Subject: Tender for firefighting quadcopters with extinguisher balls

We buy equipment for a province's fire stations by open tender. Crews often see a roof or hillside fire before they can reach it with water. We need an electric quadcopter that hovers over the fire and drops dry-powder extinguisher balls on it. We expect to order 150 a year.

It carries four of our stock balls, each 148 mm across and 1.35 kg. They are sealed in film, have no fixing of their own, and nothing may pierce them. The operator drops them singly, in any order, within half a second of the command. They must stay on through a 3 g jolt and if power is lost. They are loaded with the craft standing, and then clear the ground by at least 25 mm.

It must hover for 20 minutes with all four aboard, leaving 20 % in the pack. Use our present packs: 44.4 V, 22 Ah, 5.8 kg, 160 x 232 x 110 mm, with two locating feet 20 x 10 x 5 mm underneath, 50 mm apart and 60.5 mm forward of the middle. Crews change packs without tools.

Take-off mass must stay below 25 kg. In flight it may sweep a circle of 2.2 m at most. For the vehicle locker it folds by hand, with no loose parts, into 900 x 900 x 650 mm. It must survive a 3 g landing on one side and fly in rain. Pilot and drop operator each need a hand-held station, with a day and thermal picture.

Stations do their own repairs, so a damaged arm must be exchangeable with ordinary hand tools.

We aim to pay under €9,000 per craft, without packs. We assume a multirotor builder's usual resources: composite lay-up, casting, machining, sheet and tube work, printing, plastics and rubber moulding, electronics assembly, and suppliers of drives and radios.

## Design

**1. What the flight asks of each rotor**

I budget 21.5 kg at take-off, 211 N, or 53 N per rotor in hover. For gusts and climb I want more than twice that, so each arm is designed for 137 N. The four then give 548 N, 2.6 times the weight.

The pack holds 44.4 x 22 = 977 Wh. Using 80 % in 20 minutes leaves about 2,350 W for hover. Induced power falls as the discs grow:
- 660 mm propellers need about 1,670 W ideal. At 60 % overall efficiency that is 2,780 W, which fails.
- 776 mm propellers need 53 N x 6.7 m/s = 355 W each, 1,420 W in all. At 60 % that is 2,370 W, right at the budget.
- About 870 mm, on longer arms, would save power but fill the 2.2 m circle and leave no slack within it.

I take 776 mm on a 1,200 mm motor diagonal; section 10 shows that this falls short. The swept circle is 1,976 mm, with 72 mm between neighbouring discs.

**2. Direct drive, with the lift kept off the press fit**

Thrust goes with speed squared, so a 3,841 rpm limit gives about 2,380 rpm in hover. With a figure of merit of 0.7, hover needs 355 / 0.7 / 249 = 2.0 N m; the motor is rated at 3 N m. Its 5.2 N m peak takes 68 A in the winding at 125 rpm/V. A geared motor would be smaller, but adds a gearbox at each arm's end.

A frameless outrunner is built into each pod. Its shaft runs in two 6901 bearings, and the shaft's head, above the bell, takes the lift. A retainer screwed to the shaft clamps the inner rings, so lift passes through them into the carrier.

**3. Arms that fold far enough for the locker**

Plug-off arms would be compact, but they are loose parts. I hinge each arm sideways. A 90° fold leaves the craft about 1,030 mm square with its blades along the sides; 120° brings it to about 750 mm.

A captive sleeve with an M45 x 1.5 thread locks the joint in five turns. It bears on a cone that centres the outer arm, so the 4 mm hinge pin isn't the flight joint. At full thrust the joint sees 137 x 0.301 = 41 N m. A sprung bronze bush gives friction to hold a folded arm.

The leads run inside the tubes. Three loose turns give 75 mm of slack for the 59 mm by which the fold opens.

**4. Aluminium tube, because the mass limit allows it**

Carbon tube would save about 0.26 kg over the four arms. The 25 kg limit doesn't need that, and 7075 can be sawn and drilled from stock. In the plates it also takes tapped threads.

The inner tube is 35 x 1.5 mm. At the outer root clamp it carries 137 x 0.447 = 61 N m, or 48 MPa. The outer tube has a 1 mm wall and carries 38 MPa at its socket. Milled clamps hold each arm at two stations between 3 mm plates, 43 mm apart.

**5. A release that needs power only to open**

An electromagnet would drop its ball when power fails. A jaw held by a servo would load the gears all the time. I carry each ball on a 4 mm steel pin across a fork, in double shear. A servo, crank and link draw it 14.1 mm.

At 3 g a ball and its hanger, taken as 1.5 kg, pull with 44 N. With friction of 0.3 at both tab and fork, drawing the pin takes about 27 N. The servo's rated 0.5 N m on an 11 mm crank gives 45 N at mid-stroke. At 400°/s the 80° swing takes 0.2 s.

The film mustn't be pierced, so a nylon cap with a 100 mm skirt is bonded over the ball's top. An aluminium tab in the cap enters the fork.

Dropping one ball leaves a moment of 1.35 x 9.81 x 0.107 = 1.4 N m. An opposite pair of rotors corrects it with 1.2 N each. Two gone from one side leave 2.0 N m, which takes 1.2 N from each of the four, so any order is possible.

**6. Pack and balls stacked between splayed legs**

The pack lies on a 4 mm tray below the body, with the balls below that. Its feet drop into windows in the tray, a folded stop holds the rear, and two cam-buckle straps hold it down. To change it, the crew pulls the plug, slackens the straps, lifts the pack clear of the windows and slides it out toward the nose.

The legs splay 23.5° to a 560 mm track, and the balls hang 30 mm above the floor. A ball standing on the floor has its tab 17 mm below the fork, so it slides in and is lifted home. The rear pair goes in first, from the nose.

Loading needs live servos, with hands below the propellers, and one wrong command could undo a stop by radio alone. A toggle on the tail bracket therefore cuts the 5 V that enables the gate drive of all four motor controllers, and leaves the servos live. Its lever must be pulled before it moves, and its two poles work in parallel, so that one bad contact can't stop the motors in flight. Once it closes, each controller must wait for a new start command; that firmware isn't in the model yet.

A 3 g landing on one side puts 316 N on each of two legs. At the tray that is 316 x 0.099 = 31 N m, or 146 MPa in the 18 x 1 mm tube.

**7. Keeping rain out and electronics reachable**

The canopy overhangs the plates, and rubber collars fill most of its arm notches. Each motor controller is screwed to a finned, gasketed pod cover and comes out with it. The motor bell is closed on top and breathes under its rim.

The power board lifts out through a hatch in the top plate. The camera rides on the canopy, with enough looped lead for 120 mm of lift before its plug is parted. The compass stands on a folding mast, raised above the power leads.

**8. How the pieces are made for 150 craft a year**

- Plates, tray and deck: laser-cut 7075; threads and countersinks follow in jigs.
- Tubes: sawn and drilled in jigs.
- Clamps, pods, hubs, leg fittings and dropper beams: milled, with bores and sealing faces finished in few set-ups.
- Fold sockets, leaves, sleeves, carriers and bells: turned first, then milled where needed.
- Canopy and belly pan: vacuum-formed ABS, needing only a raised tool and draft.
- Blades and skid tees: moulded in PA6-GF30. There are 600 blades of each hand and 1,200 tee halves. A 65 g blade centred at 0.18 m pulls 0.065 x 0.18 x 402² = 1.9 kN; the eye's 127 mm² carries 15 MPa.
- Brackets and shroud: laser-cut and folded 5052.
- Hanger caps: sintered nylon powder, since their spherical skirt then needs no mould.
- Bought: motor stators and magnet rings, bearings, servos, flight controller, motor switch, radio, camera, satellite receiver and both ground stations.

**9. Order of assembly**

1. Build motors, then pods with their controllers, then the outer arms.
2. Fit leg sockets, radio and pan to the bottom plate; lay in the inner arms and close with the top plate.
3. Fit power board, deck and flight controller.
4. Add skids and legs, then the tray with its dropper, then the antennas and the motor switch.
5. Lay the outer arms in place and plug in their leads. Fit canopy and mast, pin the arms, and fit the propellers in matched pairs.
6. Strap in the pack and load the balls.

**10. Check against the tender**

- Four balls, singly, in any order: met, one servo each.
- Release within 0.5 s: to be tested; servo travel takes 0.2 s.
- Held without power: met, since the load lies across the pin. Held at 3 g: 44 N bends the pin to 13 MPa, of about 200 at yield; the cap's bond and a sideways jolt are to be tested.
- Film unpierced: met by the cap, which is only bonded on; chafing between balls is still open.
- Loaded standing, 25 mm clearance: to be tested. It is 30 mm with the skids' foam unloaded; the foam is 6 mm thick, and its sag must stay below 5 mm.
- 20-minute hover: missed on paper, and still to be tested: 782 Wh / 2,370 W = 19.8 minutes, before the electronics. The wiring allowance of 15 A per arm would mean only 17.6 minutes. The blades must be longer: 882 mm propellers on longer arms, with the gap between discs cut from 72 mm to under 50 mm to stay within the 2.2 m circle, would turn the 19.8 minutes into 22.5 and the 17.6 into 20.0. The electronics and the added mass take from both, so a hover at full load must show whether that is enough. At 137 N they would also ask 2.0 x 882 / 776 x 137 / 53 = 5.9 N m, above the motor's 5.2 N m peak, so blades, motor and arms have to be worked out together.
- Below 25 kg: 21.5 kg estimated, to be weighed.
- 2.2 m circle: met, 1,976 mm; the longer blades would all but fill it.
- Locker: met, about 750 x 750 x 549 mm with blades laid along the sides; still to be checked with the longer arms and wider joints. Folding by hand, no loose parts: met; the sleeves stay on the arms.
- Present pack, changed without tools: met; plug and buckles open by hand.
- 3 g landing on one side: to be tested. The leg tubes hold, at 146 MPa against a yield of over 450; the moulded tees need a drop test.
- Rain: to be tested.
- Two stations and both pictures: not shown. The radio's maker must confirm that it feeds both bought stations. The camera looks only 5° below level, so it needs more tilt, or a second one, to see a fire under the craft.
- Arm exchange with hand tools: to be tested. The outer arm unscrews, but its leads must be unplugged under the canopy.
- €9,000: not costed; parts and work must be priced before release. Stock tube, formed covers and hand-worked folds serve it.

Weak spots, all of them still open:
- The arm's first bending mode, estimated at 30 to 40 Hz and still to be measured, lies close to the 40 Hz rotor speed in hover. That could crack an arm and drop the craft. The longer blades would hover at 40 x (776 / 882)² = 31 Hz, but longer arms lower the mode too, so wider tubes and joints must lift it clear of all hover speeds, measured under thrust, at some cost in mass.
- Hand-tightening the sleeve to about 5 N m gives only some 0.6 kN of preload, so the joint's lower edge can open even at hover thrust. The wider joint must clamp harder, by a hand lever for instance, and then have its wear tested. If the sleeve works loose, the arm can fold in flight, so it needs a catch against turning back. That has still to be worked out: it must hold at whatever angle the sleeve comes tight, and open by hand.
- At 44.4 V the supply limit holds peak torque to 4.8 N m, or 4.8 / 5.2 x 137 = 126 N per rotor. It must be set anew to suit the longer blades and their motor.
- The balls hang 4 mm apart and can touch, which may chafe their film, so the forks must be set further apart.
- The arms have no separate fuses, and the pack's plug is the only hard isolator: the motor switch stops the rotors but leaves the arms live. It is itself reached below the propellers, so the pilot must stop the motors by radio before anyone comes near, and start them only once the hand that closed the switch is clear. Whether crews can work to that rule is a question for the buyer, whose answer isn't in yet. The pack's 250 A fuse must be shown to clear a short before an arm's lead burns; otherwise each arm needs its own.
- The motor switch's four cores share one lead and plug, outside the canopy. If the lead is torn off in flight, all four motors stop; water across the switch's terminals could enable them with the switch open. So the plug must latch, the lead must be tied to the bottom plate and the tail bracket, and the terminals must be potted.

The model that follows still lacks the longer blades and arms, the motors and supply limit to suit them, the wider tubes and joints, the sleeve's catch and firmer clamping, the wider-set forks, the view downward, the controllers' wait for a new start command and the latch, ties and potting of the switch's lead, and mustn't be released without them.

design.py (build123d, millimetres) builds the pieces and their assembly, and ends with product, the parts list, where each made piece names the folder of its shop programs. Its other words: bodies: what moves as one, the first standing still; joins: how the copies of a body hold; joints: a tree, each at 0 in the pose drawn; stops: copies that meet at the end of a range; loops: pins that close a linkage; followers: pushed along until they touch; cables: drawn only; order: each copy with the way it comes from, and how far; show: about six seconds of the product at work; beside: lies by the product; yearly: how many are made in a year; spec: the ratings, loads, sizes and flows of such a product; drives: what moves each axis; tools: tool points with their payload; balances: it walks, flies, swims or balances. Part 1 of 4:

FILE: design.py
"""Firefighting quadcopter: four folding arms, 1,200 mm across the motors, with a dropper for four extinguisher balls."""
import math
from collections import namedtuple
from functools import cache

from build123d import *


# ---- Layout. The nose points to -y. Arms: 1 at +x -y, 2 at +x +y, 3 at -x +y, 4 at -x -y.
ARM_Z, ARM_R, FOLD_R = 420, 600, 299
ARM_ANGLES = (-45, 45, 135, 225)
HUB_ANGLES = (94, 75, 99, 91)
SPIN = (-1, 1, -1, 1)  # 1 is anticlockwise from above
SPLIT = 0.3  # each half of a clamp stops this short of the tube's centre

TUBE_D, INNER_WALL, OUTER_WALL, SOCKET_BORE = 35, 1.5, 1, 35.1
INNER_TUBE_START, INNER_TUBE_L = 88, 180
OUTER_TUBE_L = 240
DOWEL_D, DOWEL_L = 3, 4  # a spring pin, flush with the bore, clocks each tube in its clamp
WRAP_D, WRAP, ANCHOR_R, ANCHOR_L = 10, (250, 374), 255, 10  # the leads' spiral wrap across the fold, and the bung that anchors it

# ---- Folding joint; x runs outward from the two faces that meet
SOCKET_D, WAY_D = 40, 30
INNER_SOCKET_L, OUTER_SOCKET_END, TUBE_STOP = 72, 58, -31
LOCK_D, LOCK_PITCH, LOCK_THREAD_L, LOCK_TURNS = 45, 1.5, 17, 5
PIN_X, PIN_Y, PIN_D, PIN_PLAY = -25.5, -22.6, 4, 0.04
KNUCKLE_R, LUG_H, LUG_BLEND, LUG_ROUND, LINK_W, SLOT_W, SLOT_R = 4.5, 25, 5.2, 4, 13, 14, 2.1
# The pin's head presses a bush on the link, and the link on a washer; the disc spring under the nut gives 1.1 kN, and so 2 N m of friction
HINGE_BUSH_D, HINGE_BUSH_PROUD, HINGE_WASHER, DISC_SPRING, DISC_SPRING_SET = 6, 0.5, (8, 4.1, 0.5), (7, 3.2, 0.6, 0.85), 0.65
SLOT_BREAK_Y, SLOT_BREAK_L = -20.4, 9  # the slot's edges are chamfered down to the thread's root where the sleeve runs
MOUTH_CHAMFER, MOUTH_ARC = 1.5, 270  # on the leaf's cable way
FOLD, HEEL_L, HEEL_W = 120, 7.5, 5  # the heel ends the fold
LEAF_FLANGE_D, LEAF_FLANGE_L, LEAF_END, LEAF_NECK = 42.6, 7, 56, -8
SPIGOT_D = TUBE_D - 2 * OUTER_WALL - 0.2  # bonded into the outer tube and clocked by its rivet
EAR_H, EAR_Y, EAR_BLEND, PINCH_Y, PINCH_PITCH = 10, -28.5, 3.1, -24.5, 10
INNER_EAR, OUTER_EAR = (-72, -51), (39, 58)
SLIT_W, SLIT_SAW_D, SLIT_Y = 1.2, 40, -36.5
INNER_RIVET_X, OUTER_RIVET_X, RIVET_D, INNER_GRIP, OUTER_GRIP = -58, 48, 4, 4.4, 5.5
SLEEVE_D, SLEEVE_START, SLEEVE_END, SLEEVE_BORE, SLEEVE_THREAD_END = 50, -7, 31, 40.2, 1.5
SLEEVE_CONE_D = 43.4  # a 90 degree cone centres the leaf in the sleeve and takes the shear off the pin
FLUTE_D, FLUTE_DEPTH, FLUTE_START = 8, 0.8, -1
FLUTE_ANGLES = [18 * k for k in range(20) if k % 5]
ORING_X, ORING_BORE, ORING_CORD, ORING_GROOVE_D, ORING_GROOVE_W = 21, 37, 1.5, 37.8, 2

# ---- Pod; z from the tube's axis, x outward from the rotor's axis
POD_D, POD_BOTTOM, DECK_D, DECK_Z, DECK_T = 91, -21, 88, 4, 2.5
NECK_W, NECK_END, NECK_BLEND, NECK_CHAMFER, POD_TUBE_END = 42, -97, 30, 3, -53
POD_EAR, POD_EAR_W, POD_EAR_DEPTH, POD_EAR_BLEND = (-92, -72), 60, 13, 3.1
POD_SCREWS = [(x, y) for x in (-86.5, -77.5) for y in (-26, 26)]
POD_DOWEL_X, CAP_EAR_H, CAP_END, CAP_SPOTS, CAP_SPOT_D = -80, 4.5, -46.5, (-80, -61), 12
FLANK_GROOVE_X, FLANK_GROOVE_Z, FLANK_GROOVE_W, FLANK_GROOVE_DEPTH, FLANK_SAW_D = (-62, -57), -12, 3, 1.2, 20
ROOM_D, SEAT_D, SEAT_Z, RIB_W = 82, 88, -17.7, 8  # the controller's room
PASSAGE_W, PASSAGE_H, PASSAGE_Z, PASSAGE_END = 22, 12, -9, -38.5
GROMMET_T, GROMMET_SLIT, POWER_D, PHASE_D, SIGNAL_D, POWER_Y, SIGNAL_Y, PHASE_PITCH = 2, 0.3, 4.4, 3, 2.4, 2.8, -8, 6.5  # the leads and where they pass
PHASE_SLOT_X, PHASE_SLOT_L, PHASE_SLOT_W = 30, 20, 6.4
COVER_T, FIN_H, FIN_PITCH, FIN_GAP, FIN_FIELD_D, COVER_SCREW_R = 2.5, 2, 6, 4, 68, 39.5
COVER_D, COVER_RIM_D, GASKET_T, GASKET_SET = 87.6, 86, 1, 0.8  # the rim lands on the housing and sets the gasket's squeeze
# The controller is screwed to the cover and comes out with it; its bosses and the pedestal under the bridge alone set the pad's squeeze
BOARD_T, ESC_D, ESC_NOTCH_R, ESC_SCREW_PITCH, ESC_BOSS_D, ESC_LIFT = 1.6, 78, 5.5, 42, 6.5, 2.4
PAD, PAD_X, PAD_T, PAD_SET = (28, 28), 11, 1.5, 1.2
COVER_Z = SEAT_Z - GASKET_SET
LAMP_X, LAMP_SCREW_Y, LAMP_LEAD, LAMP_BUSH_D = -59, 14, (-48.5, 3), 6

# ---- Motor: outrunner, 36 slots, 42 poles
BELL_D, BELL_TOP, BELL_T, BELL_PAD_D, BELL_PAD_Z = 91, 42, 2.5, 44, 36
RING_D, RING_BORE, RING_Z, MAGNET_T, POLES = 88, 85, (6.5, 35), 1.7, 42
VANES, VANE_W, OUTLET_H, OUTLET_SAW_D, OUTLET_SAW_R = 8, 3, 3, 40, 57  # a fan under the lid draws air in below the ring, through the windings, and out under the rim
STATOR_D, STATOR_BORE, STATOR_Z, STACK, COIL_END, SLOTS = 81, 44, 11, 20, 3, 36
SHAFT_D, SHAFT_PRESS, SHAFT_HEAD_D, SHAFT_HEAD_H = 12, 0.03, 16, 2
BEARING_D, BEARING_W, BEARING_Z, BEARING_PLAY = 24, 6, (7, 26), 0.02  # 6901; the upper one is bonded and the lower one slides
SPIGOT_Z, SHAFT_DRAW, PRELOAD_SPRING = 5.5, 0.6, (23.7, 20.5, 0.4, 2.1)  # the inner rings are clamped; a wave spring on the pod's spigot preloads the outer ones with 40 N
INNER_LAND_D, OUTER_LAND_D, RETAINER_T = 15.4, 21, 2.5
CARRIER_FOOT_D, CARRIER_TOP, CARRIER_SCREW_R = 48, 33.5, 17
SPACER_L = BEARING_Z[1] - BEARING_Z[0] - BEARING_W
BEARING_TOP = BEARING_Z[1] + BEARING_W

# ---- Folding propeller; the hub's z runs up from the bell
PIVOT_R, TIP_R, ROOT_W, ROOT_T, ROOT_L = 25, 388, 24, 9, 19
HUB_FOOT, HUB_FOOT_R, HUB_FOOT_T, HUB_ARM_Z, HUB_POST, HUB_SCREW_R = (28, 40), 4.5, 5, (3, 11), (24, 18), 18
BUSH_D, BUSH_PLAY, BLADE_WASHER_D, BLADE_WASHER_T = 8, 0.25, 22, 0.5
BLADE_PLAY, SPRING_SEAT, LOCK_WASHER = 0.5, 0.5, (9, 5.4, 1.8)  # the bolt clamps the bush; a wave spring in the yoke sets the friction
BLADE_SPRING, SPRING_WAVES = (16, 10, 0.2, 1.5), 3  # outside, bore, thickness, free height
YOKE_Z = HUB_ARM_Z[1] + ROOT_T + 2 * BLADE_WASHER_T + BLADE_PLAY
YOKE_D, YOKE_WAIST, YOKE_T, YOKE_RIB, YOKE_H = 27, 20, 3, (68, 13), 5
BLADE_Z = HUB_ARM_Z[1] + BLADE_WASHER_T + ROOT_T / 2
BLADE_DRAFT, EDGE_LAND = 1, 0.8
EYE_CORE_D, EYE_CORE_W, EYE_CORE_DEPTH = 16.4, 1.6, 5.6
TIP_CORNER_R, BLADE_SECTIONS = 6, 26
# radius, leading edge, trailing edge, pitch angle, thickness, rise, fullness
BLADE_ROWS = [(41, 11.4, -11.4, 0, 7.4, 0, 1), (55, 14, -13, 6, 6.2, 0, 0.65), (77, 20, -21, 17, 4.6, 0, 0.15), (97, 23, -29, 20.5, 4.6, 0, 0), (122, 25, -32, 19.5, 4.5, 0, 0),
              (160, 26, -30.5, 16.5, 4.4, 0.5, 0), (210, 25.5, -26.5, 13.5, 4.1, 1.5, 0), (260, 23, -22.5, 11.5, 3.6, 2.5, 0), (310, 19, -17.5, 10, 3, 4, 0),
              (350, 15, -13.5, 9, 2.5, 5, 0), (TIP_R + 2, 10.5, -9.5, 8.5, 1.9, 6, 0)]

# ---- Centre frame
PLATE_T, FRAME_H = 3, 43
FLOOR_Z, CEILING_Z = ARM_Z - FRAME_H / 2, ARM_Z + FRAME_H / 2
BELLY_Z, ROOF_Z = FLOOR_Z - PLATE_T, CEILING_Z + PLATE_T
BOTTOM_PLATE, TOP_PLATE = (132, 162, 144, 162), (130, 160, 142, 160)  # from the centre to the side, nose, tail and slanted sides
CLAMP_R, CLAMP_T, CLAMP_W, CLAMP_BOLT_Y = (98, 148), 10, 56, 22.5
POST_W, POST_DEPTH, POST_SCREW_X, POST_SIDE_Y, POST_NOSE_X, POST_TAIL_X, CANOPY_SCREW_Z = 9, 16, -11, 28, 45, 18, 412
LEAD_SLOT_Y, RADIO_LEAD_Y, LEAD_SLOT = 106, -53, (48, 22)
NOSE_NOTCH, CAMERA_PLUG, CAMERA_PLUG_AT = (52, 26), (22, 10, 7), (20, -100)  # the camera's nuts and lead rise through the top plate with the canopy
PDB_SIZE, PDB_T, PDB_CORNER_R, PDB_SCREWS, PDB_LIFT = (116, 112), 2, 6, (104, 44), 6
ARM_PLUG, ARM_PLUG_R, ARM_PIN_R, ARM_PIN_PITCH = (30, 16, 8.5), 53, 42, 7.2  # XT60 pair
HATCH, HATCH_DECK, HATCH_SCREWS = (61, 84, 84, 86), (144, 92, 2), (133, 72)  # the power board and its plugs come out through the top plate
CONTROLLER, CONTROLLER_PAD, SOCKET_PITCH, SOCKET_ROWS = (52, 80, 20), (14, 14, 3), 10, (5.5, 13)
CONTROLLER_Z = ROOF_Z + HATCH_DECK[2] + CONTROLLER_PAD[2]
BATTERY_LEAD_D, BATTERY_LEAD_X, TIE_Y, TIE_H = 6.5, 8, 84, 17.5
RADIO, RADIO_SCREWS = (76, 59, 12), (86, 40)
PAN_FLANGE, PAN_BODY, PAN_DEPTH, PAN_T, PAN_SCREW_R, PAN_DRAFT = 158, 132, 20, 1.7, 73.5, 10

# ---- Canopy
CANOPY_RIM_Z, CANOPY_RIM, CANOPY_DRAFT, CANOPY_CORNER_R, CANOPY_EDGE_R, CANOPY_T = 395, (138, 168, 150, 168), 3, 16, 9, 1.7
NOTCH_W, NOTCH_TOP, NOTCH_R = 40, 439.5, 8
BROW_Z, BROW_W, BROW_RAMP, BROW_SLOPE, BROW_BLEND, BROW_INSET = 460, 19, 40, 22, 20, 0.4  # the ledge over each arm
ARM_COLLAR_D, ARM_COLLAR_R, ARM_COLLAR_LIP = 44, (163, 170.5), 2.2
# y, crown's height, crease's half width, valley's half width and height, height at the side
CANOPY_ROWS = [(-176, 464, 51, 68, 460, 453), (-120, 477, 56, 78, 461, 454), (-64, 488, 62, 89, 462, 454), (-8, 494, 69, 95, 463, 454),
               (48, 492, 75, 98, 463, 454), (104, 478, 80, 100, 460, 454), (160, 457, 84, 102, 452, 450)]
CANOPY_CAMBER, CANOPY_CREASE, CANOPY_ROOF_T = 3, 5, 1.5  # the walls are what forming leaves of a 2.5 sheet
SEAL_T, SEAL_SET, SEAL_D = 2, 1.5, 7  # rubber under the canopy's screws and behind the camera, free and squeezed

# ---- Nose camera and GNSS mast
CAMERA_Z, CAMERA_W, BRACKET_T, BRACKET_H, BRACKET_DEPTH, BRACKET_BEND_R = 425, 56, 1.5, 46, 16, 1.5
CAMERA_SCREWS = [(-11.5, z) for z in (-17, 0, 17)]
BRACKET_SCREWS, BRACKET_WASHER = [(x, -13) for x in (-18, 18)], (9, 3.2, 0.8)  # the bracket is bolted to the canopy alone
MAST_R, COLLAR_D, COLLAR_W, MAST_PIVOT_Z, STEM_W, STEM_T, STEM_L = 177, 41, 12, 31, 8, 7, 26
ROD_D, ROD_L, ROD_START, CUP_D, CUP_H = 4, 66, 12, 26, 12
PUCK_D, PUCK_H = 62, 16

# ---- Landing gear
TRACK, SKID_Z, SKID_L, LEG_Y, SPLAY = 560, 15, 440, 64, 23.5
LEG_D, LEG_WALL, LEG_BORE, LEG_START, LEG_L = 18, 1, 18.1, 10, 395
FOAM_D, FOAM_START, FOAM_L, FOAM_TAPER = 30, 79, 135, (10, 4)
TEE_D, TEE_L, TEE_H, TEE_BOLT_Z = 24, 28, 42, 30
LEG_BOSS, LEG_BOSS_L, LEG_FLANGE, LEG_FLANGE_Z, LEG_BOLT_Z, LEG_SOCKET_SCREWS = 23, 46, (30, 36), -11, -34, (18, 27)
SIN, COS = math.sin(math.radians(SPLAY)), math.cos(math.radians(SPLAY))
LEG_TOP = (BELLY_Z - SKID_Z) / COS  # along the leg, from the skid to the bottom plate
LEG_TOP_X = TRACK / 2 - LEG_TOP * SIN

# ---- Tray and battery
TRAY, TRAY_Z, TRAY_T, TRAY_NOTCH = (340, 172), 243, 4, (84, 130, 48)
TRAY_LEG_X = TRACK / 2 - (TRAY_Z - SKID_Z) * SIN / COS
SADDLE_W, SADDLE_L, SADDLE_H, SADDLE_GRIP, SADDLE_BOLT_Y, SADDLE_SCREW_Y = 40, 31, 15, 20, 12, 14
BRACE_D, BRACE_WALL, BRACE_X = 10, 1, -22
LEG_CAP_L, LEG_CAP_W, LEG_CAP_EAR = 16, 36, 4
BATTERY, GRIP_PAD = (160, 232, 110), (130, 164, 2)
BAR_X, BAR_W, BAR_T, BAR_SCREWS = 99, 13, 5, (-74, -18, 38)
STRAP_Y, STRAP_W, STRAP_T, STRAP_SQUEEZE, STRAP_TAIL = (-41, 5), 25, 1.5, 0.3, 146
STRAP_BEAD_D = 7  # each end is sewn round a steel rod, which cannot pass under its bar
WINDOW, WINDOW_PITCH, FOOT = (36, 56), (50, 76), (20, 10, 5)  # the pack's two front feet drop into the tray's windows
BATTERY_Z = TRAY_Z + GRIP_PAD[2]
# The tail bracket stops the pack at the rear, and holds the antennas half a wave apart, clear of the pack and of a ball that swings 30 degrees
TAIL_T, TAIL_BEND_R, TAIL_W, TAIL_Y, TAIL_SCREWS, STOP_W, STOP_H, STOP_PLAY = 2, 2, 90, (68, 212), [(x, 77) for x in (-34, 34)], 60, 18, 0.5
TAIL_FLANGE, TAIL_WINDOW, ANTENNAS, ANTENNA_L = 12, (66, 112, 162), [(x, 200) for x in (-31, 31)], 108
SWITCH_AT, SWITCH = (0, 187), (13, 12, 10)  # the motor switch stands between the antennas, with its lever below the bracket

# ---- Dropper. A beam's z is 0 at the tray's underside and negative below it, its x runs outward from the forks.
BALL_D, BALL_PITCH = 148, 76
BEAM_T, BEAM_H, BEAM_X, FORK_W, FORK_START, FORK_END = 3, 31, (-17.2, -9.2), 14, 58, 86
FORK_HEAD_W, FORK_HEAD_Y, POCKET, POCKET_R, POCKET_DEPTH, POCKET_FLARE = 22, 66, (14, 7), 2.1, 14.3, 3  # pushed home, the tab has its eye in line with the pin
SERVO, SERVO_Y, SERVO_Z, SERVO_SHAFT_Y, SERVO_LUG_L, SERVO_SCREWS = (37, 40, 20), 34, -13.5, 24, 54, (48, 10)  # standard servo
SPLINE_D, SPLINE_ROOT_D, SPLINE_TEETH = 5.9, 5.3, 25
CRANK_X, CRANK_T, CRANK_R, CRANK_SWING = -4.2, 4, 11, 80
LINK_L, LINK_T, LINK_EYE, PIVOT_D = 20, 2, 8, 4
HOOK_D, HOOK_PLAY, HOOK_Z, HOOK_HEAD_D, HOOK_HEAD, HOOK_FLAT, HOOK_TAPER = 4, 0.08, -23.5, 8, (-4, 4.5), -2, 3
CRANK_PIN = (SERVO_SHAFT_Y + CRANK_R * math.sin(math.radians(CRANK_SWING / 2)), SERVO_Z - CRANK_R * math.cos(math.radians(CRANK_SWING / 2)))
LINK_TILT = math.asin((HOOK_Z - CRANK_PIN[1]) / LINK_L)
HOOK_Y = CRANK_PIN[0] + LINK_L * math.cos(LINK_TILT)
HOOK_STROKE = 2 * (CRANK_PIN[0] - SERVO_SHAFT_Y)
SHROUD_T, SHROUD_W, SHROUD_L, SHROUD_H = 1, 172, 128, 30
TAB_W, TAB_T, TAB_HEAD_D, TAB_EYE, TAB_NECK_W, TAB_NECK_Z, TAB_PIN_Z, TAB_HOLE_Z = 12, 2, 13, 7, 8, 23, 9, 36  # it tilts 25 degrees in the pocket before it touches both sides
HANGER_D, HANGER_FOOT_D, HANGER_H, HANGER_SKIRT_D, HANGER_SKIRT_T = 20, 27, 16, 100, 1.2
BEAM_Z = TRAY_Z - TRAY_T
BALL_TOP = BEAM_Z + HOOK_Z - (TAB_EYE - HOOK_D + HOOK_PLAY) / 2 - TAB_HOLE_Z

# ---- Ground radios: middle of the front edge, heading, lean; width, height, thickness
BIG_RADIO, SMALL_RADIO = ((-219, -315), 12.5, 16.5, (272, 142, 30)), ((197, -286), -30, 17.5, (190, 136, 30))

PITCH = {2.5: 0.45, 3: 0.5, 4: 0.7, 5: 0.8}
UP, DOWN = (0, 0, 1), (0, 0, -1)
BASE = (Align.CENTER, Align.CENTER, Align.MIN)
TOP = (Align.CENTER, Align.CENTER, Align.MAX)

# A hole from its mouth. kind: "drill", "ream" or "tap"; sink: the diameter of a countersink.
Bore = namedtuple("Bore", "at along d depth kind blind sink", defaults=("drill", False, 0))


def ring(radius, count, start=0):
    return [(radius * math.cos(a), radius * math.sin(a)) for a in (math.radians(start + 360 * k / count) for k in range(count))]


def corners(width, length, x=0, y=0):
    return [(x + i * width / 2, y + j * length / 2) for i in (-1, 1) for j in (-1, 1)]


def turn(point, degrees):
    return tuple(Vector(*point).rotate(Axis.Z, degrees))[:2]


def middle(span):
    return sum(span) / 2


def drill(holes):
    """Cuts the holes into the part being built. A blind thread's core hole goes three pitches deeper."""
    for hole in holes:
        with Locations(Plane(hole.at, z_dir=hole.along)):
            Cylinder(hole.d / 2, hole.depth, align=BASE, mode=Mode.SUBTRACT)
            if hole.kind == "tap" and hole.blind:
                Cylinder((hole.d - PITCH[hole.d]) / 2, hole.depth + 3 * PITCH[hole.d], align=BASE, mode=Mode.SUBTRACT)
            if hole.sink:
                Cone(hole.sink / 2, hole.d / 2, (hole.sink - hole.d) / 2, align=BASE, mode=Mode.SUBTRACT)


def half_section(outline, axis="Z"):
    """The face to revolve, from (diameter, station) corners."""
    with BuildSketch(Plane.XZ if axis == "Z" else Plane.YX) as section:
        Polygon(*[(d / 2, s) for d, s in outline], align=None)
    return section.sketch


def annulus(outer, inner, plane=Plane.XY):
    with BuildSketch(plane) as face:
        Circle(outer / 2)
        Circle(inner / 2, mode=Mode.SUBTRACT)
    return face.sketch


def octagon(size, radius, plane=Plane.XY, inset=0):
    x, nose, tail, slant = (v - inset for v in size)
    far = slant * math.sqrt(2)
    with BuildSketch(plane) as face:
        Polygon((x, far - x), (far - tail, tail), (tail - far, tail), (-x, far - x), (-x, x - far), (nose - far, -nose), (far - nose, -nose), (x, x - far), align=None)
        fillet(face.vertices(), radius - inset)
    return face.sketch


def on_circle(sketch, diameter):
    """The corners of a sketch that lie on a circle about its origin."""
    return [v for v in sketch.vertices() if abs(math.hypot(v.X, v.Y) - diameter / 2) < 1e-4 and abs(v.Y) > 1e-4]


def nearest(sketch, points):
    return [sketch.vertices().sort_by_distance((*point, 0))[0] for point in points]


def tube(diameter, wall, length, holes, plane=Plane.YZ):
    with BuildPart() as part:
        extrude(annulus(diameter, diameter - 2 * wall, plane), length)
        drill(holes)
    return part.part


# ================================================================ Arms and folding joints
OUTER_TUBE_START = ARM_R + POD_TUBE_END - OUTER_TUBE_L
INNER_TUBE_HOLES = [Bore((FOLD_R + INNER_RIVET_X - INNER_TUBE_START, 0, TUBE_D / 2), DOWN, RIVET_D + 0.1, 4),
                    Bore((CLAMP_R[0] - INNER_TUBE_START, 0, -TUBE_D / 2), UP, DOWEL_D + 0.1, 4)]
OUTER_TUBE_HOLES = [Bore((FOLD_R + OUTER_RIVET_X - OUTER_TUBE_START, 0, TUBE_D / 2), DOWN, RIVET_D + 0.1, 4),
                    Bore((ARM_R + POD_DOWEL_X - OUTER_TUBE_START, 0, -TUBE_D / 2), UP, DOWEL_D + 0.1, 4)]


def make_inner_tube():
    return tube(TUBE_D, INNER_WALL, INNER_TUBE_L, INNER_TUBE_HOLES)


def make_outer_tube():
    return tube(TUBE_D, OUTER_WALL, OUTER_TUBE_L, OUTER_TUBE_HOLES)


def eared_ring(diameter, reach, height, blend, x):
    """A round section with a block on its -y side."""
    with BuildSketch(Plane.YZ.offset(x)) as section:
        Circle(diameter / 2)
        Rectangle(-reach, height, align=(Align.MAX, Align.CENTER))
        fillet(on_circle(section, diameter), blend)
    return section.sketch


def pinch_screws(ear):
    return [(middle(ear) + side * PINCH_PITCH / 2, PINCH_Y) for side in (-1, 1)]


def socket_holes(ear, rivet_x):
    return [*(Bore((x, y, EAR_H / 2), DOWN, 3.4, EAR_H / 2) for x, y in pinch_screws(ear)),
            *(Bore((x, y, -SLIT_W / 2), DOWN, 3, (EAR_H - SLIT_W) / 2, "tap") for x, y in pinch_screws(ear)),
            Bore((rivet_x, 0, SOCKET_D / 2), DOWN, RIVET_D + 0.1, 5)]


def slit(span):
    """What a slitting saw leaves along a socket's ear."""
    with BuildSketch() as cut:
        with Locations((middle(span), SLIT_Y)):
            SlotCenterToCenter(span[1] - span[0], SLIT_SAW_D)
    return cut.sketch


INNER_SLIT, OUTER_SLIT = (INNER_EAR[0] - 2, INNER_EAR[1] - 4), (OUTER_EAR[0] + 4, OUTER_EAR[1] + 2)
LUG = (PIN_X - KNUCKLE_R, PIN_X + KNUCKLE_R)
INNER_SOCKET_THREAD = [(LOCK_D - 2, 0), (LOCK_D, -1), (LOCK_D, LUG[1])]
INNER_SOCKET_BORE = [(SOCKET_BORE + 1, -INNER_SOCKET_L), (SOCKET_BORE, 0.5 - INNER_SOCKET_L), (SOCKET_BORE, TUBE_STOP), (WAY_D, TUBE_STOP)]
INNER_SOCKET_WAY = [(WAY_D + 2, 0), (WAY_D, -1), (WAY_D, TUBE_STOP)]
INNER_SOCKET_HOLES = [*socket_holes(INNER_EAR, INNER_RIVET_X), Bore((PIN_X, PIN_Y, LUG_H / 2), DOWN, HINGE_BUSH_D, (LUG_H - SLOT_W) / 2, "ream"),
                      Bore((PIN_X, PIN_Y, -SLOT_W / 2), DOWN, PIN_D, (LUG_H - SLOT_W) / 2, "ream")]


def make_inner_socket():
    with BuildPart() as socket:
        extrude(eared_ring(SOCKET_D, PIN_Y - KNUCKLE_R, LUG_H, LUG_BLEND, LUG[0]), 2 * KNUCKLE_R)
        fillet(socket.edges().filter_by(Axis.Z).group_by(Axis.Y)[0], LUG_ROUND)
        with Locations((PIN_X, -SOCKET_D / 2, 0)):
            Box(20, 20, SLOT_W, align=(Align.CENTER, Align.MAX, Align.CENTER), mode=Mode.SUBTRACT)
        revolve(half_section([(0, 0), *INNER_SOCKET_THREAD, (SOCKET_D, LUG[1]), (SOCKET_D, -INNER_SOCKET_L), (0, -INNER_SOCKET_L)], "X"), Axis.X)
        extrude(eared_ring(SOCKET_D, EAR_Y, EAR_H, EAR_BLEND, INNER_EAR[0]), INNER_EAR[1] - INNER_EAR[0])
        revolve(half_section([(0, -INNER_SOCKET_L), *INNER_SOCKET_BORE, *INNER_SOCKET_WAY[1::-1], (0, 0)], "X"), Axis.X, mode=Mode.SUBTRACT)
        with BuildSketch(Plane.XZ):  # the slot for the leaf
            with Locations((TUBE_STOP + 0.5, 0)):
                RectangleRounded(50, SLOT_W, SLOT_R, align=(Align.MIN, Align.CENTER))
        extrude(amount=LOCK_D, mode=Mode.SUBTRACT)
        with BuildSketch(Plane.XZ.offset(-SLOT_BREAK_Y - 1)):
            SlotCenterToCenter(2 * SLOT_BREAK_L, SLOT_W - 2)
        extrude(amount=3.5, taper=-45, mode=Mode.SUBTRACT)
        extrude(slit(INNER_SLIT), SLIT_W / 2, both=True, mode=Mode.SUBTRACT)
        drill(INNER_SOCKET_HOLES)
    return socket.part


def on_cone(diameter):
    """A corner on the cone where the sleeve bears on the leaf."""
    return diameter, LEAF_FLANGE_L - (diameter - SOCKET_D) / 2


LEAF_BLANK_D = 64
LEAF_OUTSIDE = [(SPIGOT_D - 0.8, LEAF_END), (SPIGOT_D, LEAF_END - 1), (SPIGOT_D, LEAF_FLANGE_L), on_cone(SOCKET_D), on_cone(LEAF_FLANGE_D), (LEAF_FLANGE_D, LEAF_NECK), (LEAF_BLANK_D, LEAF_NECK)]
MOUTH_PATH_R, MOUTH_DEPTH = WAY_D / 2 - 1, MOUTH_CHAMFER + 1
LEAF_WAY = [(WAY_D + 1, LEAF_END), (WAY_D, LEAF_END - 0.5)]
LEAF_RIVET_HOLE = Bore((OUTER_RIVET_X, 0, SPIGOT_D / 2), DOWN, RIVET_D + 0.1, 4)
LEAF_HOLES = [Bore((PIN_X, PIN_Y, LINK_W / 2), DOWN, PIN_D, LINK_W, "ream")]


def groove(diameter, start, end, beyond):
    return half_section([(diameter, start), (diameter, end), (beyond, end), (beyond, start)], "X")


def make_hinge_leaf():
    face = -PIN_Y - SOCKET_D / 2  # the heel lies flat on the socket when folded
    heel = [Vector(PIN_X, PIN_Y) + Vector(*turn(p, FOLD)) for p in ((0, face), (-HEEL_L, face), (-HEEL_L, face - HEEL_W))]
    with BuildPart() as leaf:
        with BuildSketch() as link:
            Polygon(*heel, (LEAF_NECK, -LEAF_FLANGE_D / 2 - 0.1), (1, -LEAF_FLANGE_D / 2 - 0.1), (1, -13), (LEAF_NECK, -13), (PIN_X - 1.2, PIN_Y + KNUCKLE_R - 0.2), align=None)
            with Locations((PIN_X, PIN_Y)):
                Circle(KNUCKLE_R)
            fillet(link.vertices().sort_by_distance(Vector(PIN_X, PIN_Y) + Vector(*turn((-KNUCKLE_R, face), FOLD)))[0], SLOT_R)
        extrude(amount=LINK_W / 2, both=True)
        Box(LEAF_END, LEAF_BLANK_D, LEAF_BLANK_D, align=(Align.MIN, Align.CENTER, Align.CENTER))
        revolve(half_section([*LEAF_OUTSIDE, (LEAF_BLANK_D, TUBE_STOP), (WAY_D, TUBE_STOP), *LEAF_WAY[::-1]], "X"), Axis.X, mode=Mode.INTERSECT)
        with BuildSketch(Plane.XY.rotated((-MOUTH_ARC / 2, 0, 0))):  # the mouth's chamfer stops short of the link
            Polygon((0, MOUTH_PATH_R), (MOUTH_DEPTH, MOUTH_PATH_R), (0, MOUTH_PATH_R + MOUTH_DEPTH), align=None)
        revolve(axis=Axis.X, revolution_arc=MOUTH_ARC, mode=Mode.SUBTRACT)
        with Locations(*[Plane.YZ.location * Pos(*turn((MOUTH_PATH_R, 0), side * MOUTH_ARC / 2)) for side in (-1, 1)]):
            Cone(MOUTH_DEPTH, 0, MOUTH_DEPTH, align=BASE, mode=Mode.SUBTRACT)
        drill([*LEAF_HOLES, LEAF_RIVET_HOLE])
    return leaf.part


OUTER_SOCKET_OUTSIDE = [(SOCKET_D - 1, LEAF_FLANGE_L), (SOCKET_D, LEAF_FLANGE_L + 1), (SOCKET_D, OUTER_EAR[0])]
OUTER_SOCKET_BORE = [(SOCKET_BORE + 1, OUTER_SOCKET_END), (SOCKET_BORE, OUTER_SOCKET_END - 0.5), (SOCKET_BORE, LEAF_FLANGE_L)]
ORING_GROOVE = (ORING_GROOVE_D, ORING_X - ORING_GROOVE_W / 2, ORING_X + ORING_GROOVE_W / 2)
OUTER_SOCKET_HOLES = socket_holes(OUTER_EAR, OUTER_RIVET_X)


def make_outer_socket():
    with BuildPart() as socket:
        revolve(half_section([(0, LEAF_FLANGE_L), *OUTER_SOCKET_OUTSIDE, (0, OUTER_EAR[0])], "X"), Axis.X)
        extrude(eared_ring(SOCKET_D, EAR_Y, EAR_H, EAR_BLEND, OUTER_EAR[0]), OUTER_EAR[1] - OUTER_EAR[0])
        revolve(half_section([(0, OUTER_SOCKET_END), *OUTER_SOCKET_BORE, (0, LEAF_FLANGE_L)], "X"), Axis.X, mode=Mode.SUBTRACT)
        revolve(groove(*ORING_GROOVE, SLEEVE_D), Axis.X, mode=Mode.SUBTRACT)
        extrude(slit(OUTER_SLIT), SLIT_W / 2, both=True, mode=Mode.SUBTRACT)
        drill(OUTER_SOCKET_HOLES)
    return socket.part


SLEEVE_OUTSIDE = [(SLEEVE_D - 1.6, SLEEVE_START), (SLEEVE_D, SLEEVE_START + 0.8), (SLEEVE_D, SLEEVE_END - 2), (SLEEVE_D - 4, SLEEVE_END)]
SLEEVE_SHOULDER = on_cone(SLEEVE_CONE_D)[1]
SLEEVE_INSIDE = [(LOCK_D, SLEEVE_START), (LOCK_D, SLEEVE_SHOULDER), on_cone(SLEEVE_CONE_D), on_cone(SLEEVE_BORE), (SLEEVE_BORE, SLEEVE_END - 1), (SLEEVE_BORE + 0.8, SLEEVE_END)]
SLEEVE_RELIEF = (LOCK_D + 0.4, SLEEVE_THREAD_END, SLEEVE_SHOULDER)
FLUTES = [turn(((SLEEVE_D + FLUTE_D) / 2 - FLUTE_DEPTH, 0), a) for a in FLUTE_ANGLES]


def make_lock_sleeve():
    with BuildPart() as sleeve:
        revolve(half_section([*SLEEVE_OUTSIDE, *SLEEVE_INSIDE[::-1]], "X"), Axis.X)
        revolve(groove(*SLEEVE_RELIEF, SOCKET_D), Axis.X, mode=Mode.SUBTRACT)
        with BuildSketch(Plane.YZ.offset(FLUTE_START)):
            with Locations(*FLUTES):
                Circle(FLUTE_D / 2)
        extrude(amount=SLEEVE_END - FLUTE_START, mode=Mode.SUBTRACT)
    return sleeve.part


HINGE_PIN = [(2.4, -LUG_H - 6), (3, -LUG_H - 5.7), (3, -LUG_H - 0.9), (2.3, -LUG_H - 0.9), (2.3, -LUG_H + 0.1), (PIN_D - 0.6, -LUG_H + 0.1), (PIN_D - PIN_PLAY, -LUG_H + 0.4), (PIN_D - PIN_PLAY, 0), (7, 0), (7, 1.4), (5.8, 2)]


def make_hinge_pin():
    """Bought: shoulder screw."""
    with BuildPart() as pin:
        revolve(half_section([(0, HINGE_PIN[0][1]), *HINGE_PIN, (0, HINGE_PIN[-1][1])]))
        hex_socket(2, HINGE_PIN[-1][1], 1.4)
    return pin.part


HINGE_BUSH = (HINGE_BUSH_D - PIN_PLAY, PIN_D, (LUG_H - LINK_W) / 2 + HINGE_BUSH_PROUD)


def make_hinge_bush():
    return plain_ring(*HINGE_BUSH)


def make_disc_spring():
    """Bought: conical spring washer, at its free height."""
    outside, bore, thick, free = DISC_SPRING
    with BuildPart() as spring:
        revolve(half_section([(outside, 0), (outside, thick), (bore, free), (bore, free - thick)]))
    return spring.part


def make_lead_anchor():
    """Bought: a rubber bung, split so that it opens round the wrapped leads."""
    with BuildPart() as bung:
        extrude(annulus(TUBE_D - 2 * INNER_WALL + 0.3, WRAP_D, Plane.YZ), ANCHOR_L)
        Box(ANCHOR_L, TUBE_D, GROMMET_SLIT, align=(Align.MIN, Align.MIN, Align.CENTER), mode=Mode.SUBTRACT)
    return bung.part


def make_arm_collar():
    """Bought: a lipped rubber ring that closes the canopy's notch round the tube."""
    start, end = ARM_COLLAR_R
    with BuildPart() as collar:
        revolve(half_section([(TUBE_D, start), (NOTCH_W - 1, start), (NOTCH_W - 1, end - ARM_COLLAR_LIP), (ARM_COLLAR_D, end - ARM_COLLAR_LIP), (ARM_COLLAR_D - 2, end), (TUBE_D, end)], "X"), Axis.X)
    return collar.part


# ================================================================ Pods
COVER_SCREWS, ESC_SCREWS = ring(COVER_SCREW_R, 4, 45), corners(ESC_SCREW_PITCH, ESC_SCREW_PITCH)
CARRIER_SCREWS = ring(CARRIER_SCREW_R, 4, 45)
POD_HOLES = [*(Bore((x, y, -SPLIT), DOWN, 3, 9, "tap", True) for x, y in POD_SCREWS),
             *(Bore((x, y, DECK_Z), DOWN, 4.5, DECK_T) for x, y in CARRIER_SCREWS),
             *(Bore((x, y, SEAT_Z), UP, 3, 8, "tap", True) for x, y in COVER_SCREWS),
             *(Bore((LAMP_X, y, POD_BOTTOM), UP, 3, 5, "tap", True) for y in (-LAMP_SCREW_Y, LAMP_SCREW_Y)),
             Bore((*LAMP_LEAD, POD_BOTTOM), UP, LAMP_BUSH_D, 8),
             Bore((POD_DOWEL_X, 0, POD_BOTTOM), UP, DOWEL_D, 5)]
FLANK_SAW_Y = NECK_W / 2 - FLANK_GROOVE_DEPTH + FLANK_SAW_D / 2


def pod_room():
    """The controller's room, with four ribs for the screws."""
    with BuildSketch(Plane.XY.offset(SEAT_Z)) as room:
        Circle(ROOM_D / 2)
        with PolarLocations(COVER_SCREW_R - RIB_W / 2 + 15, 4, 45):
            SlotOverall(30, RIB_W, mode=Mode.SUBTRACT)
        offset(amount=-3.1)
        offset(amount=3.1)
    return room.sketch


def eared_plan(z, end):
    """The plan of the clamp's neck with its two ears."""
    with BuildSketch(Plane.XY.offset(z)) as plan:
        with Locations((NECK_END, 0)):
            Rectangle(end - NECK_END, NECK_W, align=(Align.MIN, Align.CENTER))
        with Locations((middle(POD_EAR), 0)):
            RectangleRounded(POD_EAR[1] - POD_EAR[0], POD_EAR_W, 3)
        fillet(nearest(plan, corners(POD_EAR[1] - POD_EAR[0], NECK_W, middle(POD_EAR))), POD_EAR_BLEND)
    return plan.sketch


def make_pod_housing():
    with BuildPart() as pod:
        with BuildSketch(Plane.XY.offset(POD_BOTTOM)) as plan:
            Circle(POD_D / 2)
            Rectangle(-NECK_END, NECK_W, align=(Align.MAX, Align.CENTER))
            fillet(on_circle(plan, POD_D), NECK_BLEND)
        extrude(amount=-SPLIT - POD_BOTTOM)
        chamfer([e for e in pod.faces().sort_by(Axis.Z)[0].edges() if e.center().X > NECK_END + 1], NECK_CHAMFER)
        extrude(eared_plan(-POD_EAR_DEPTH, POD_EAR[1] + 3.5), POD_EAR_DEPTH - SPLIT)
        revolve(half_section([(0, -SPLIT), (POD_D - 0.6, -SPLIT), (POD_D - 0.6, DECK_Z - 1.2), (DECK_D, DECK_Z), (BEARING_D - 0.04, DECK_Z), (BEARING_D - 0.04, SPIGOT_Z), (0, SPIGOT_Z)]))
        with Locations((-SEAT_D / 2 - 0.5, 0, SEAT_Z)):
            Box(2 * POD_D, 2 * POD_D, 5, align=(Align.MIN, Align.CENTER, Align.MAX), mode=Mode.SUBTRACT)
        extrude(pod_room(), DECK_Z - DECK_T - SEAT_Z, mode=Mode.SUBTRACT)
        with BuildSketch():
            Circle(OUTER_LAND_D / 2)
            with Locations((PHASE_SLOT_X, 0)):
                SlotOverall(PHASE_SLOT_L, PHASE_SLOT_W, 90)
        extrude(amount=10, mode=Mode.SUBTRACT)
        with BuildSketch(Plane.YZ.offset(NECK_END)):
            Circle(TUBE_D / 2)
        extrude(amount=POD_TUBE_END - NECK_END, mode=Mode.SUBTRACT)
        with BuildSketch(Plane.YZ.offset(POD_TUBE_END)):
            with Locations((0, PASSAGE_Z)):
                SlotOverall(PASSAGE_W, PASSAGE_H)
        extrude(amount=PASSAGE_END - POD_TUBE_END, mode=Mode.SUBTRACT)
        with BuildSketch(Plane.XY.offset(FLANK_GROOVE_Z)):
            with Locations(*[(middle(FLANK_GROOVE_X), side * FLANK_SAW_Y) for side in (-1, 1)]):
                SlotCenterToCenter(FLANK_GROOVE_X[1] - FLANK_GROOVE_X[0], FLANK_SAW_D)
        extrude(amount=FLANK_GROOVE_W, mode=Mode.SUBTRACT)
        drill(POD_HOLES)
    return pod.part


POD_CAP_HOLES = [Bore((x, y, CAP_EAR_H), DOWN, 3.4, CAP_EAR_H) for x, y in POD_SCREWS]


def make_pod_cap():
    with BuildPart() as cap:
        with BuildSketch(Plane.YZ.offset(NECK_END)) as arch:
            Circle(SOCKET_D / 2)
            Rectangle(POD_EAR_W, 2 * CAP_EAR_H)
            fillet(on_circle(arch, SOCKET_D), LUG_BLEND)
        extrude(amount=CAP_END - NECK_END)
        extrude(eared_plan(SPLIT, CAP_END), SOCKET_D, mode=Mode.INTERSECT)
        with BuildSketch(Plane.YZ.offset(NECK_END)):
            Circle(TUBE_D / 2)
        extrude(amount=POD_TUBE_END - NECK_END, mode=Mode.SUBTRACT)
        with Locations(*[(x, 0, TUBE_D / 2 - 3) for x in CAP_SPOTS]):  # sight holes
            Cylinder(CAP_SPOT_D / 2, 10, align=BASE, mode=Mode.SUBTRACT)
        drill(POD_CAP_HOLES)
    return cap.part


POD_COVER_HOLES = [Bore((x, y, -COVER_T), UP, 3.4, COVER_T) for x, y in COVER_SCREWS]
POD_COVER_THREADS = [Bore((x, y, ESC_LIFT), DOWN, 3, ESC_LIFT + COVER_T, "tap") for x, y in ESC_SCREWS]
FIN_GAPS = [FIN_PITCH * (k + 0.5) for k in range(-6, 6)]


def make_pod_cover():
    with BuildPart() as cover:
        Cylinder(FIN_FIELD_D / 2, COVER_T + FIN_H, align=TOP)
        with Locations(*[(0, y, -COVER_T) for y in FIN_GAPS]):
            Box(SEAT_D, FIN_GAP, FIN_H, align=TOP, mode=Mode.SUBTRACT)
        Cylinder(COVER_D / 2, COVER_T, align=TOP)
        extrude(annulus(COVER_D, COVER_RIM_D), GASKET_SET)
        with Locations(*ESC_SCREWS):
            Cylinder(ESC_BOSS_D / 2, ESC_LIFT, align=BASE)
        with BuildSketch():
            with Locations((PAD_X, 0)):
                RectangleRounded(*PAD, 3)
        extrude(amount=ESC_LIFT - PAD_SET)
        drill(POD_COVER_HOLES + POD_COVER_THREADS)
    return cover.part


def make_pod_gasket():
    with BuildPart() as gasket:
        with BuildSketch():
            Circle(COVER_RIM_D / 2 - 0.2)
            with Locations(*COVER_SCREWS):
                Circle(1.7, mode=Mode.SUBTRACT)
            Circle(COVER_SCREW_R - RIB_W / 2 + 0.5, mode=Mode.SUBTRACT)
        extrude(amount=GASKET_T)
    return gasket.part


def make_phase_grommet():
    with BuildPart() as grommet:
        with BuildSketch():
            SlotOverall(PHASE_SLOT_L, PHASE_SLOT_W, 90)
            with GridLocations(0, PHASE_PITCH, 1, 3):
                Circle(PHASE_D / 2, mode=Mode.SUBTRACT)
        extrude(amount=GROMMET_T)
    return grommet.part


def make_lead_grommet():
    """Slit through its holes, so that it closes round leads that have their plugs on."""
    with BuildPart() as grommet:
        with BuildSketch():
            SlotOverall(PASSAGE_W, PASSAGE_H)
            for y, d in ((-POWER_Y, POWER_D), (POWER_Y, POWER_D), (SIGNAL_Y, SIGNAL_D)):
                with Locations((y, 0)):
                    Circle(d / 2, mode=Mode.SUBTRACT)
            with Locations((SIGNAL_Y, 0)):
                Rectangle(PASSAGE_W, GROMMET_SLIT, align=(Align.MIN, Align.CENTER), mode=Mode.SUBTRACT)
        extrude(amount=GROMMET_T)
    return grommet.part


def make_thermal_pad():
    return block((*PAD, PAD_T), 3)


def make_esc_board():
    with BuildPart() as board:
        with BuildSketch():
            Circle(ESC_D / 2)
            with Locations(*COVER_SCREWS):
                Circle(ESC_NOTCH_R, mode=Mode.SUBTRACT)
        extrude(amount=BOARD_T)
        with Locations(*ESC_SCREWS):
            Hole(1.6)
    return board.part


# ================================================================ Motors
CARRIER_OUTSIDE = [(CARRIER_FOOT_D - 1, DECK_Z), (CARRIER_FOOT_D, DECK_Z + 0.5), (CARRIER_FOOT_D, STATOR_Z), (STATOR_BORE - 0.05, STATOR_Z), (STATOR_BORE - 0.05, CARRIER_TOP - 1), (STATOR_BORE - 2, CARRIER_TOP)]
CARRIER_INSIDE = [(BEARING_D + 1, DECK_Z), (BEARING_D + BEARING_PLAY, DECK_Z + 0.5), (BEARING_D + BEARING_PLAY, BEARING_TOP), (OUTER_LAND_D, BEARING_TOP), (OUTER_LAND_D, CARRIER_TOP)]
CARRIER_HOLES = [*(Bore((x, y, DECK_Z), UP, 4, 9, "tap", True) for x, y in CARRIER_SCREWS),
                 *(Bore((x, y, DECK_Z), UP, 7, CARRIER_TOP - DECK_Z) for x, y in ring(CARRIER_SCREW_R, 4))]


def make_stator_carrier():
    with BuildPart() as carrier:
        revolve(half_section([*CARRIER_OUTSIDE, *CARRIER_INSIDE[::-1]]))
        drill(CARRIER_HOLES)
    return carrier.part


HUB_SCREWS = [turn((HUB_SCREW_R, 0), a) for a in (60, 120, 240, 300)]
BELL_OUTSIDE = [(RING_BORE - 1, BEARING_TOP), (RING_BORE - 0.05, BEARING_TOP + 0.5), (RING_BORE - 0.05, RING_Z[1]), (RING_D, RING_Z[1]), (RING_D, BELL_TOP - 4.5),
                (BELL_D, BELL_TOP - 3), (BELL_D, BELL_TOP - 0.8), (BELL_D - 1.6, BELL_TOP)]
BELL_INSIDE = [(INNER_LAND_D, BEARING_TOP), (INNER_LAND_D, BELL_PAD_Z), (STATOR_D, BELL_PAD_Z), (STATOR_D, BEARING_TOP)]
BELL_HOLES = [Bore((x, y, BELL_PAD_Z), UP, 3, BELL_TOP - BELL_PAD_Z, "tap") for x, y in HUB_SCREWS]


def make_bell():
    with BuildPart() as bell:
        revolve(half_section([(SHAFT_D, BEARING_TOP), *BELL_INSIDE, *BELL_OUTSIDE, (SHAFT_D + 0.8, BELL_TOP), (SHAFT_D, BELL_TOP - 0.4)]))
        with BuildSketch(Plane.XY.offset(BELL_PAD_Z)):  # the pockets between the fan's vanes
            add(annulus(STATOR_D, BELL_PAD_D))
            with PolarLocations(0, VANES):
                Rectangle(BELL_D, VANE_W, align=(Align.MIN, Align.CENTER), mode=Mode.SUBTRACT)
            fillet(vertices(), 4.1)
        extrude(amount=BELL_TOP - BELL_T - BELL_PAD_Z, mode=Mode.SUBTRACT)
        with Locations((0, 0, BELL_PAD_Z)):
            with PolarLocations(OUTLET_SAW_R, VANES, 180 / VANES):
                Cylinder(OUTLET_SAW_D / 2, OUTLET_H, align=BASE, mode=Mode.SUBTRACT)
        drill(BELL_HOLES)
    return bell.part


SHAFT_END = BEARING_Z[0] + SHAFT_DRAW

SHAFT = [(SHAFT_D - 1, SHAFT_END), (SHAFT_D, SHAFT_END + 0.5), (SHAFT_D, BEARING_TOP), (SHAFT_D + SHAFT_PRESS, BEARING_TOP), (SHAFT_D + SHAFT_PRESS, BELL_TOP),
         (SHAFT_HEAD_D - 0.04, BELL_TOP), (SHAFT_HEAD_D - 0.04, BELL_TOP + SHAFT_HEAD_H - 0.4), (SHAFT_HEAD_D - 0.8, BELL_TOP + SHAFT_HEAD_H)]
SHAFT_HOLE = Bore((0, 0, SHAFT_END), UP, 5, 11, "tap", True)


def make_shaft():
    with BuildPart() as shaft:
        revolve(half_section([(0, SHAFT_END), *SHAFT, (0, SHAFT[-1][1])]))
        drill([SHAFT_HOLE])
    return shaft.part


# Plain rings: outside, bore, length
RETAINER, INNER_SPACER = (INNER_LAND_D, 5.3, RETAINER_T), (INNER_LAND_D, SHAFT_D + 0.1, SPACER_L)
BLADE_BUSH = (BUSH_D - BUSH_PLAY, 5.1, YOKE_Z + SPRING_SEAT - HUB_ARM_Z[1])


def plain_ring(outside, bore, length):
    with BuildPart() as part:
        extrude(annulus(outside, bore), length)
    return part.part


def make_retainer():
    return plain_ring(*RETAINER)


def make_inner_spacer():
    return plain_ring(*INNER_SPACER)


def make_stator():
    """Bought: the laminated stack with its 36 coils."""
    with BuildPart() as stator:
        with BuildSketch():
            Circle(STATOR_BORE / 2 + 5)
            with PolarLocations(STATOR_D / 2 - 1.7, SLOTS):
                Rectangle(1.6, 5.2, align=(Align.MIN, Align.CENTER))
            with PolarLocations(STATOR_BORE / 2, SLOTS):
                Rectangle((STATOR_D - STATOR_BORE) / 2 - 1, 2.4, align=(Align.MIN, Align.CENTER))
            Circle(STATOR_BORE / 2 + 0.5)
            Circle(STATOR_BORE / 2, mode=Mode.SUBTRACT)
        extrude(amount=STACK)
        with BuildSketch(Plane.XY.offset(-COIL_END)):
            with PolarLocations(STATOR_D / 2 - 7.5, SLOTS):
                Trapezoid(5.8, 10.5, 86, rotation=90)
        extrude(amount=STACK + 2 * COIL_END)
    return stator.part


def make_magnet_ring():
    """Bought: the steel flux ring with its 42 magnets."""
    with BuildPart() as rotor:
        with BuildSketch(Plane.XY.offset(STATOR_Z)):
            with PolarLocations(RING_BORE / 2 - MAGNET_T, POLES):
                Rectangle(MAGNET_T + 0.3, 5, align=(Align.MIN, Align.CENTER))
        extrude(amount=STACK)
        extrude(annulus(RING_D, RING_BORE, Plane.XY.offset(RING_Z[0])), RING_Z[1] - RING_Z[0])
    return rotor.part


# ================================================================ Propellers
PIVOTS = [(PIVOT_R, 0), (-PIVOT_R, 0)]
HUB_HOLES = [*(Bore((x, y, HUB_FOOT_T), DOWN, 3.4, HUB_FOOT_T) for x, y in HUB_SCREWS),
             *(Bore((x, y, HUB_ARM_Z[1]), DOWN, 5, HUB_ARM_Z[1] - HUB_ARM_Z[0], "tap") for x, y in PIVOTS)]
YOKE_HOLES = [Bore((x, y, YOKE_H), DOWN, 5.2, YOKE_H) for x, y in PIVOTS]
POST_GAP, POST_HALF = PIVOT_R - HUB_POST[0] / 2, HUB_POST[1] / 2
BLADE_SWING = round(90 + math.degrees(math.acos(ROOT_W / 2 / math.hypot(POST_GAP, POST_HALF)) - math.atan2(POST_HALF, POST_GAP)), 1)


def make_hub():
    with BuildPart() as hub:
        with BuildSketch():
            RectangleRounded(*HUB_FOOT, HUB_FOOT_R)
        extrude(amount=HUB_FOOT_T)
        with BuildSketch(Plane.XY.offset(HUB_ARM_Z[0])):
            SlotCenterToCenter(2 * PIVOT_R, ROOT_W)
        extrude(amount=HUB_ARM_Z[1] - HUB_ARM_Z[0])
        with BuildSketch(Plane.XY.offset(HUB_ARM_Z[0])) as waist:
            RectangleRounded(*HUB_FOOT, HUB_FOOT_R)
            Rectangle(2 * PIVOT_R, ROOT_W)
            fillet(nearest(waist, corners(HUB_FOOT[0], ROOT_W)), 3.1)
        extrude(amount=HUB_FOOT_T - HUB_ARM_Z[0])
        Box(*HUB_POST, YOKE_Z - 0.2, align=BASE)  # the blades fold against this post
        Cylinder(SHAFT_HEAD_D / 2, SHAFT_HEAD_H + 0.5, align=BASE, mode=Mode.SUBTRACT)
        with Locations((0, 0, HUB_FOOT_T)):
            Cylinder(6.5, YOKE_Z, align=BASE, mode=Mode.SUBTRACT)
        drill(HUB_HOLES)
    return hub.part


def make_hub_yoke():
    with BuildPart() as yoke:
        with BuildSketch() as plan:
            with Locations(*PIVOTS):
                Circle(YOKE_D / 2)
            Rectangle(2 * PIVOT_R, YOKE_WAIST)
            fillet([v for v in plan.vertices() if abs(v.Y) > 1], 12)
        extrude(amount=YOKE_T)
        with BuildSketch():
            SlotOverall(*YOKE_RIB)
        extrude(amount=YOKE_H)
        with Locations(*PIVOTS):
            Cylinder(BLADE_SPRING[0] / 2 + 0.3, SPRING_SEAT, align=BASE, mode=Mode.SUBTRACT)
        drill(YOKE_HOLES)
    return yoke.part


def make_blade_bush():
    return plain_ring(*BLADE_BUSH)


def make_blade_washer():
    return plain_ring(BLADE_WASHER_D, BUSH_D + 0.2, BLADE_WASHER_T)


def blade_row(radius):
    """The row at any radius, on smooth curves through the given rows."""
    k = min(sum(row[0] <= radius for row in BLADE_ROWS), len(BLADE_ROWS) - 1)
    before, a, b, after = (BLADE_ROWS[min(max(i, 0), len(BLADE_ROWS) - 1)] for i in range(k - 2, k + 2))
    step = b[0] - a[0]
    t = (radius - a[0]) / step
    return [(1 + 2 * t) * (1 - t) ** 2 * p + t * t * (3 - 2 * t) * q + step * t * (1 - t) * ((1 - t) * (q - o) / (b[0] - before[0]) - t * (r - p) / (after[0] - a[0])) for o, p, q, r in zip(before, a, b, after)]


def blade_line(row, side):
    """A curve from the leading to the trailing edge: side 1 is the upper skin, -1 the lower, 0 the camber line."""
    radius, lead, trail, pitch, thick, rise, full = row
    points = []
    for k in range(11):
        s = (1 - math.cos(0.085 * math.pi * k)) / (1 - math.cos(0.85 * math.pi))
        foil = 2.6 * math.sqrt(s) * (1 - s)
        slab = math.sqrt(max(1 - (2 * s - 1) ** 4, 0))
        half = (thick - EDGE_LAND) / 2 * (full * slab + (1 - full) * foil) + EDGE_LAND / 2
        y = lead + (trail - lead) * s
        camber = 0.14 * (1 - full) * (lead - trail) * s * (1 - s)
        points.append(Vector(radius - PIVOT_R, y, rise + y * math.tan(math.radians(pitch)) + camber + side * half))
    return Edge.make_spline(points, parameters=list(range(11)))


def blade_stations():
    first, last = BLADE_ROWS[0][0], BLADE_ROWS[-1][0]
    return [blade_row(first + (last - first) * k / (BLADE_SECTIONS - 1)) for k in range(BLADE_SECTIONS)]


def blade_section(row):
    upper, lower = blade_line(row, 1), blade_line(row, -1)
    return Face(Wire([upper, Edge.make_line(upper @ 1, lower @ 1), lower, Edge.make_line(lower @ 0, upper @ 0)]))


def blade_tip():
    """What is cut off the loft to round the tip."""
    lead, trail = blade_row(TIP_R - TIP_CORNER_R - 2)[1:3]
    with BuildSketch() as waste:
        with Locations((TIP_R - PIVOT_R - TIP_CORNER_R - 2, (lead + trail) / 2)):
            Rectangle(20, 40, align=(Align.MIN, Align.CENTER))
            RectangleRounded(2 * TIP_CORNER_R + 4, lead - trail + 0.4, TIP_CORNER_R, mode=Mode.SUBTRACT)
    return waste.sketch


def blade_root():
    with BuildSketch() as eye:
        Circle(ROOT_W / 2)
        Rectangle(ROOT_L, ROOT_W, align=(Align.MIN, Align.CENTER))
    return eye.sketch


def root_cores():
    """Core-outs from below, which keep the root's walls even. The eye's is narrow and follows the flow of its load: 127 mm2 take the 1.9 kN of centrifugal pull."""
    with BuildPart() as cores:
        with BuildSketch(Plane.XY.offset(-ROOT_T / 2 - 0.5)) as slit:
            add(annulus(EYE_CORE_D + EYE_CORE_W, EYE_CORE_D - EYE_CORE_W))
            with PolarLocations(0, 3):
                Rectangle(ROOT_W, EYE_CORE_W, align=(Align.MIN, Align.CENTER), mode=Mode.SUBTRACT)
            fillet(slit.vertices(), 0.6)
        extrude(amount=EYE_CORE_DEPTH + 0.5, taper=BLADE_DRAFT)
        with BuildSketch(Plane.XY.offset(-ROOT_T)):
            for y, start, end in ((-7.6, 8, 34), (-2.6, 11, 42), (2.6, 11, 44), (7.6, 8, 44)):
                with Locations(((start + end) / 2, y)):
                    SlotOverall(end - start, 2.4)
        extrude(amount=ROOT_T + 0.6, taper=BLADE_DRAFT)
    return cores.part


@cache
def make_blade_ccw():
    with BuildPart() as blade:
        loft([blade_section(row) for row in blade_stations()])
        extrude(blade_tip(), 20, both=True, mode=Mode.SUBTRACT)
        extrude(blade_root(), ROOT_T / 2, both=True, taper=BLADE_DRAFT)
        Cylinder(BUSH_D / 2, ROOT_T, mode=Mode.SUBTRACT)
        add(root_cores(), mode=Mode.SUBTRACT)
    return blade.part


def make_blade_cw():
    with BuildPart() as blade:
        add(make_blade_ccw())
        mirror(about=Plane.XZ, mode=Mode.REPLACE)
    return blade.part


# ================================================================ Centre body
DRAFT = math.tan(math.radians(CANOPY_DRAFT))
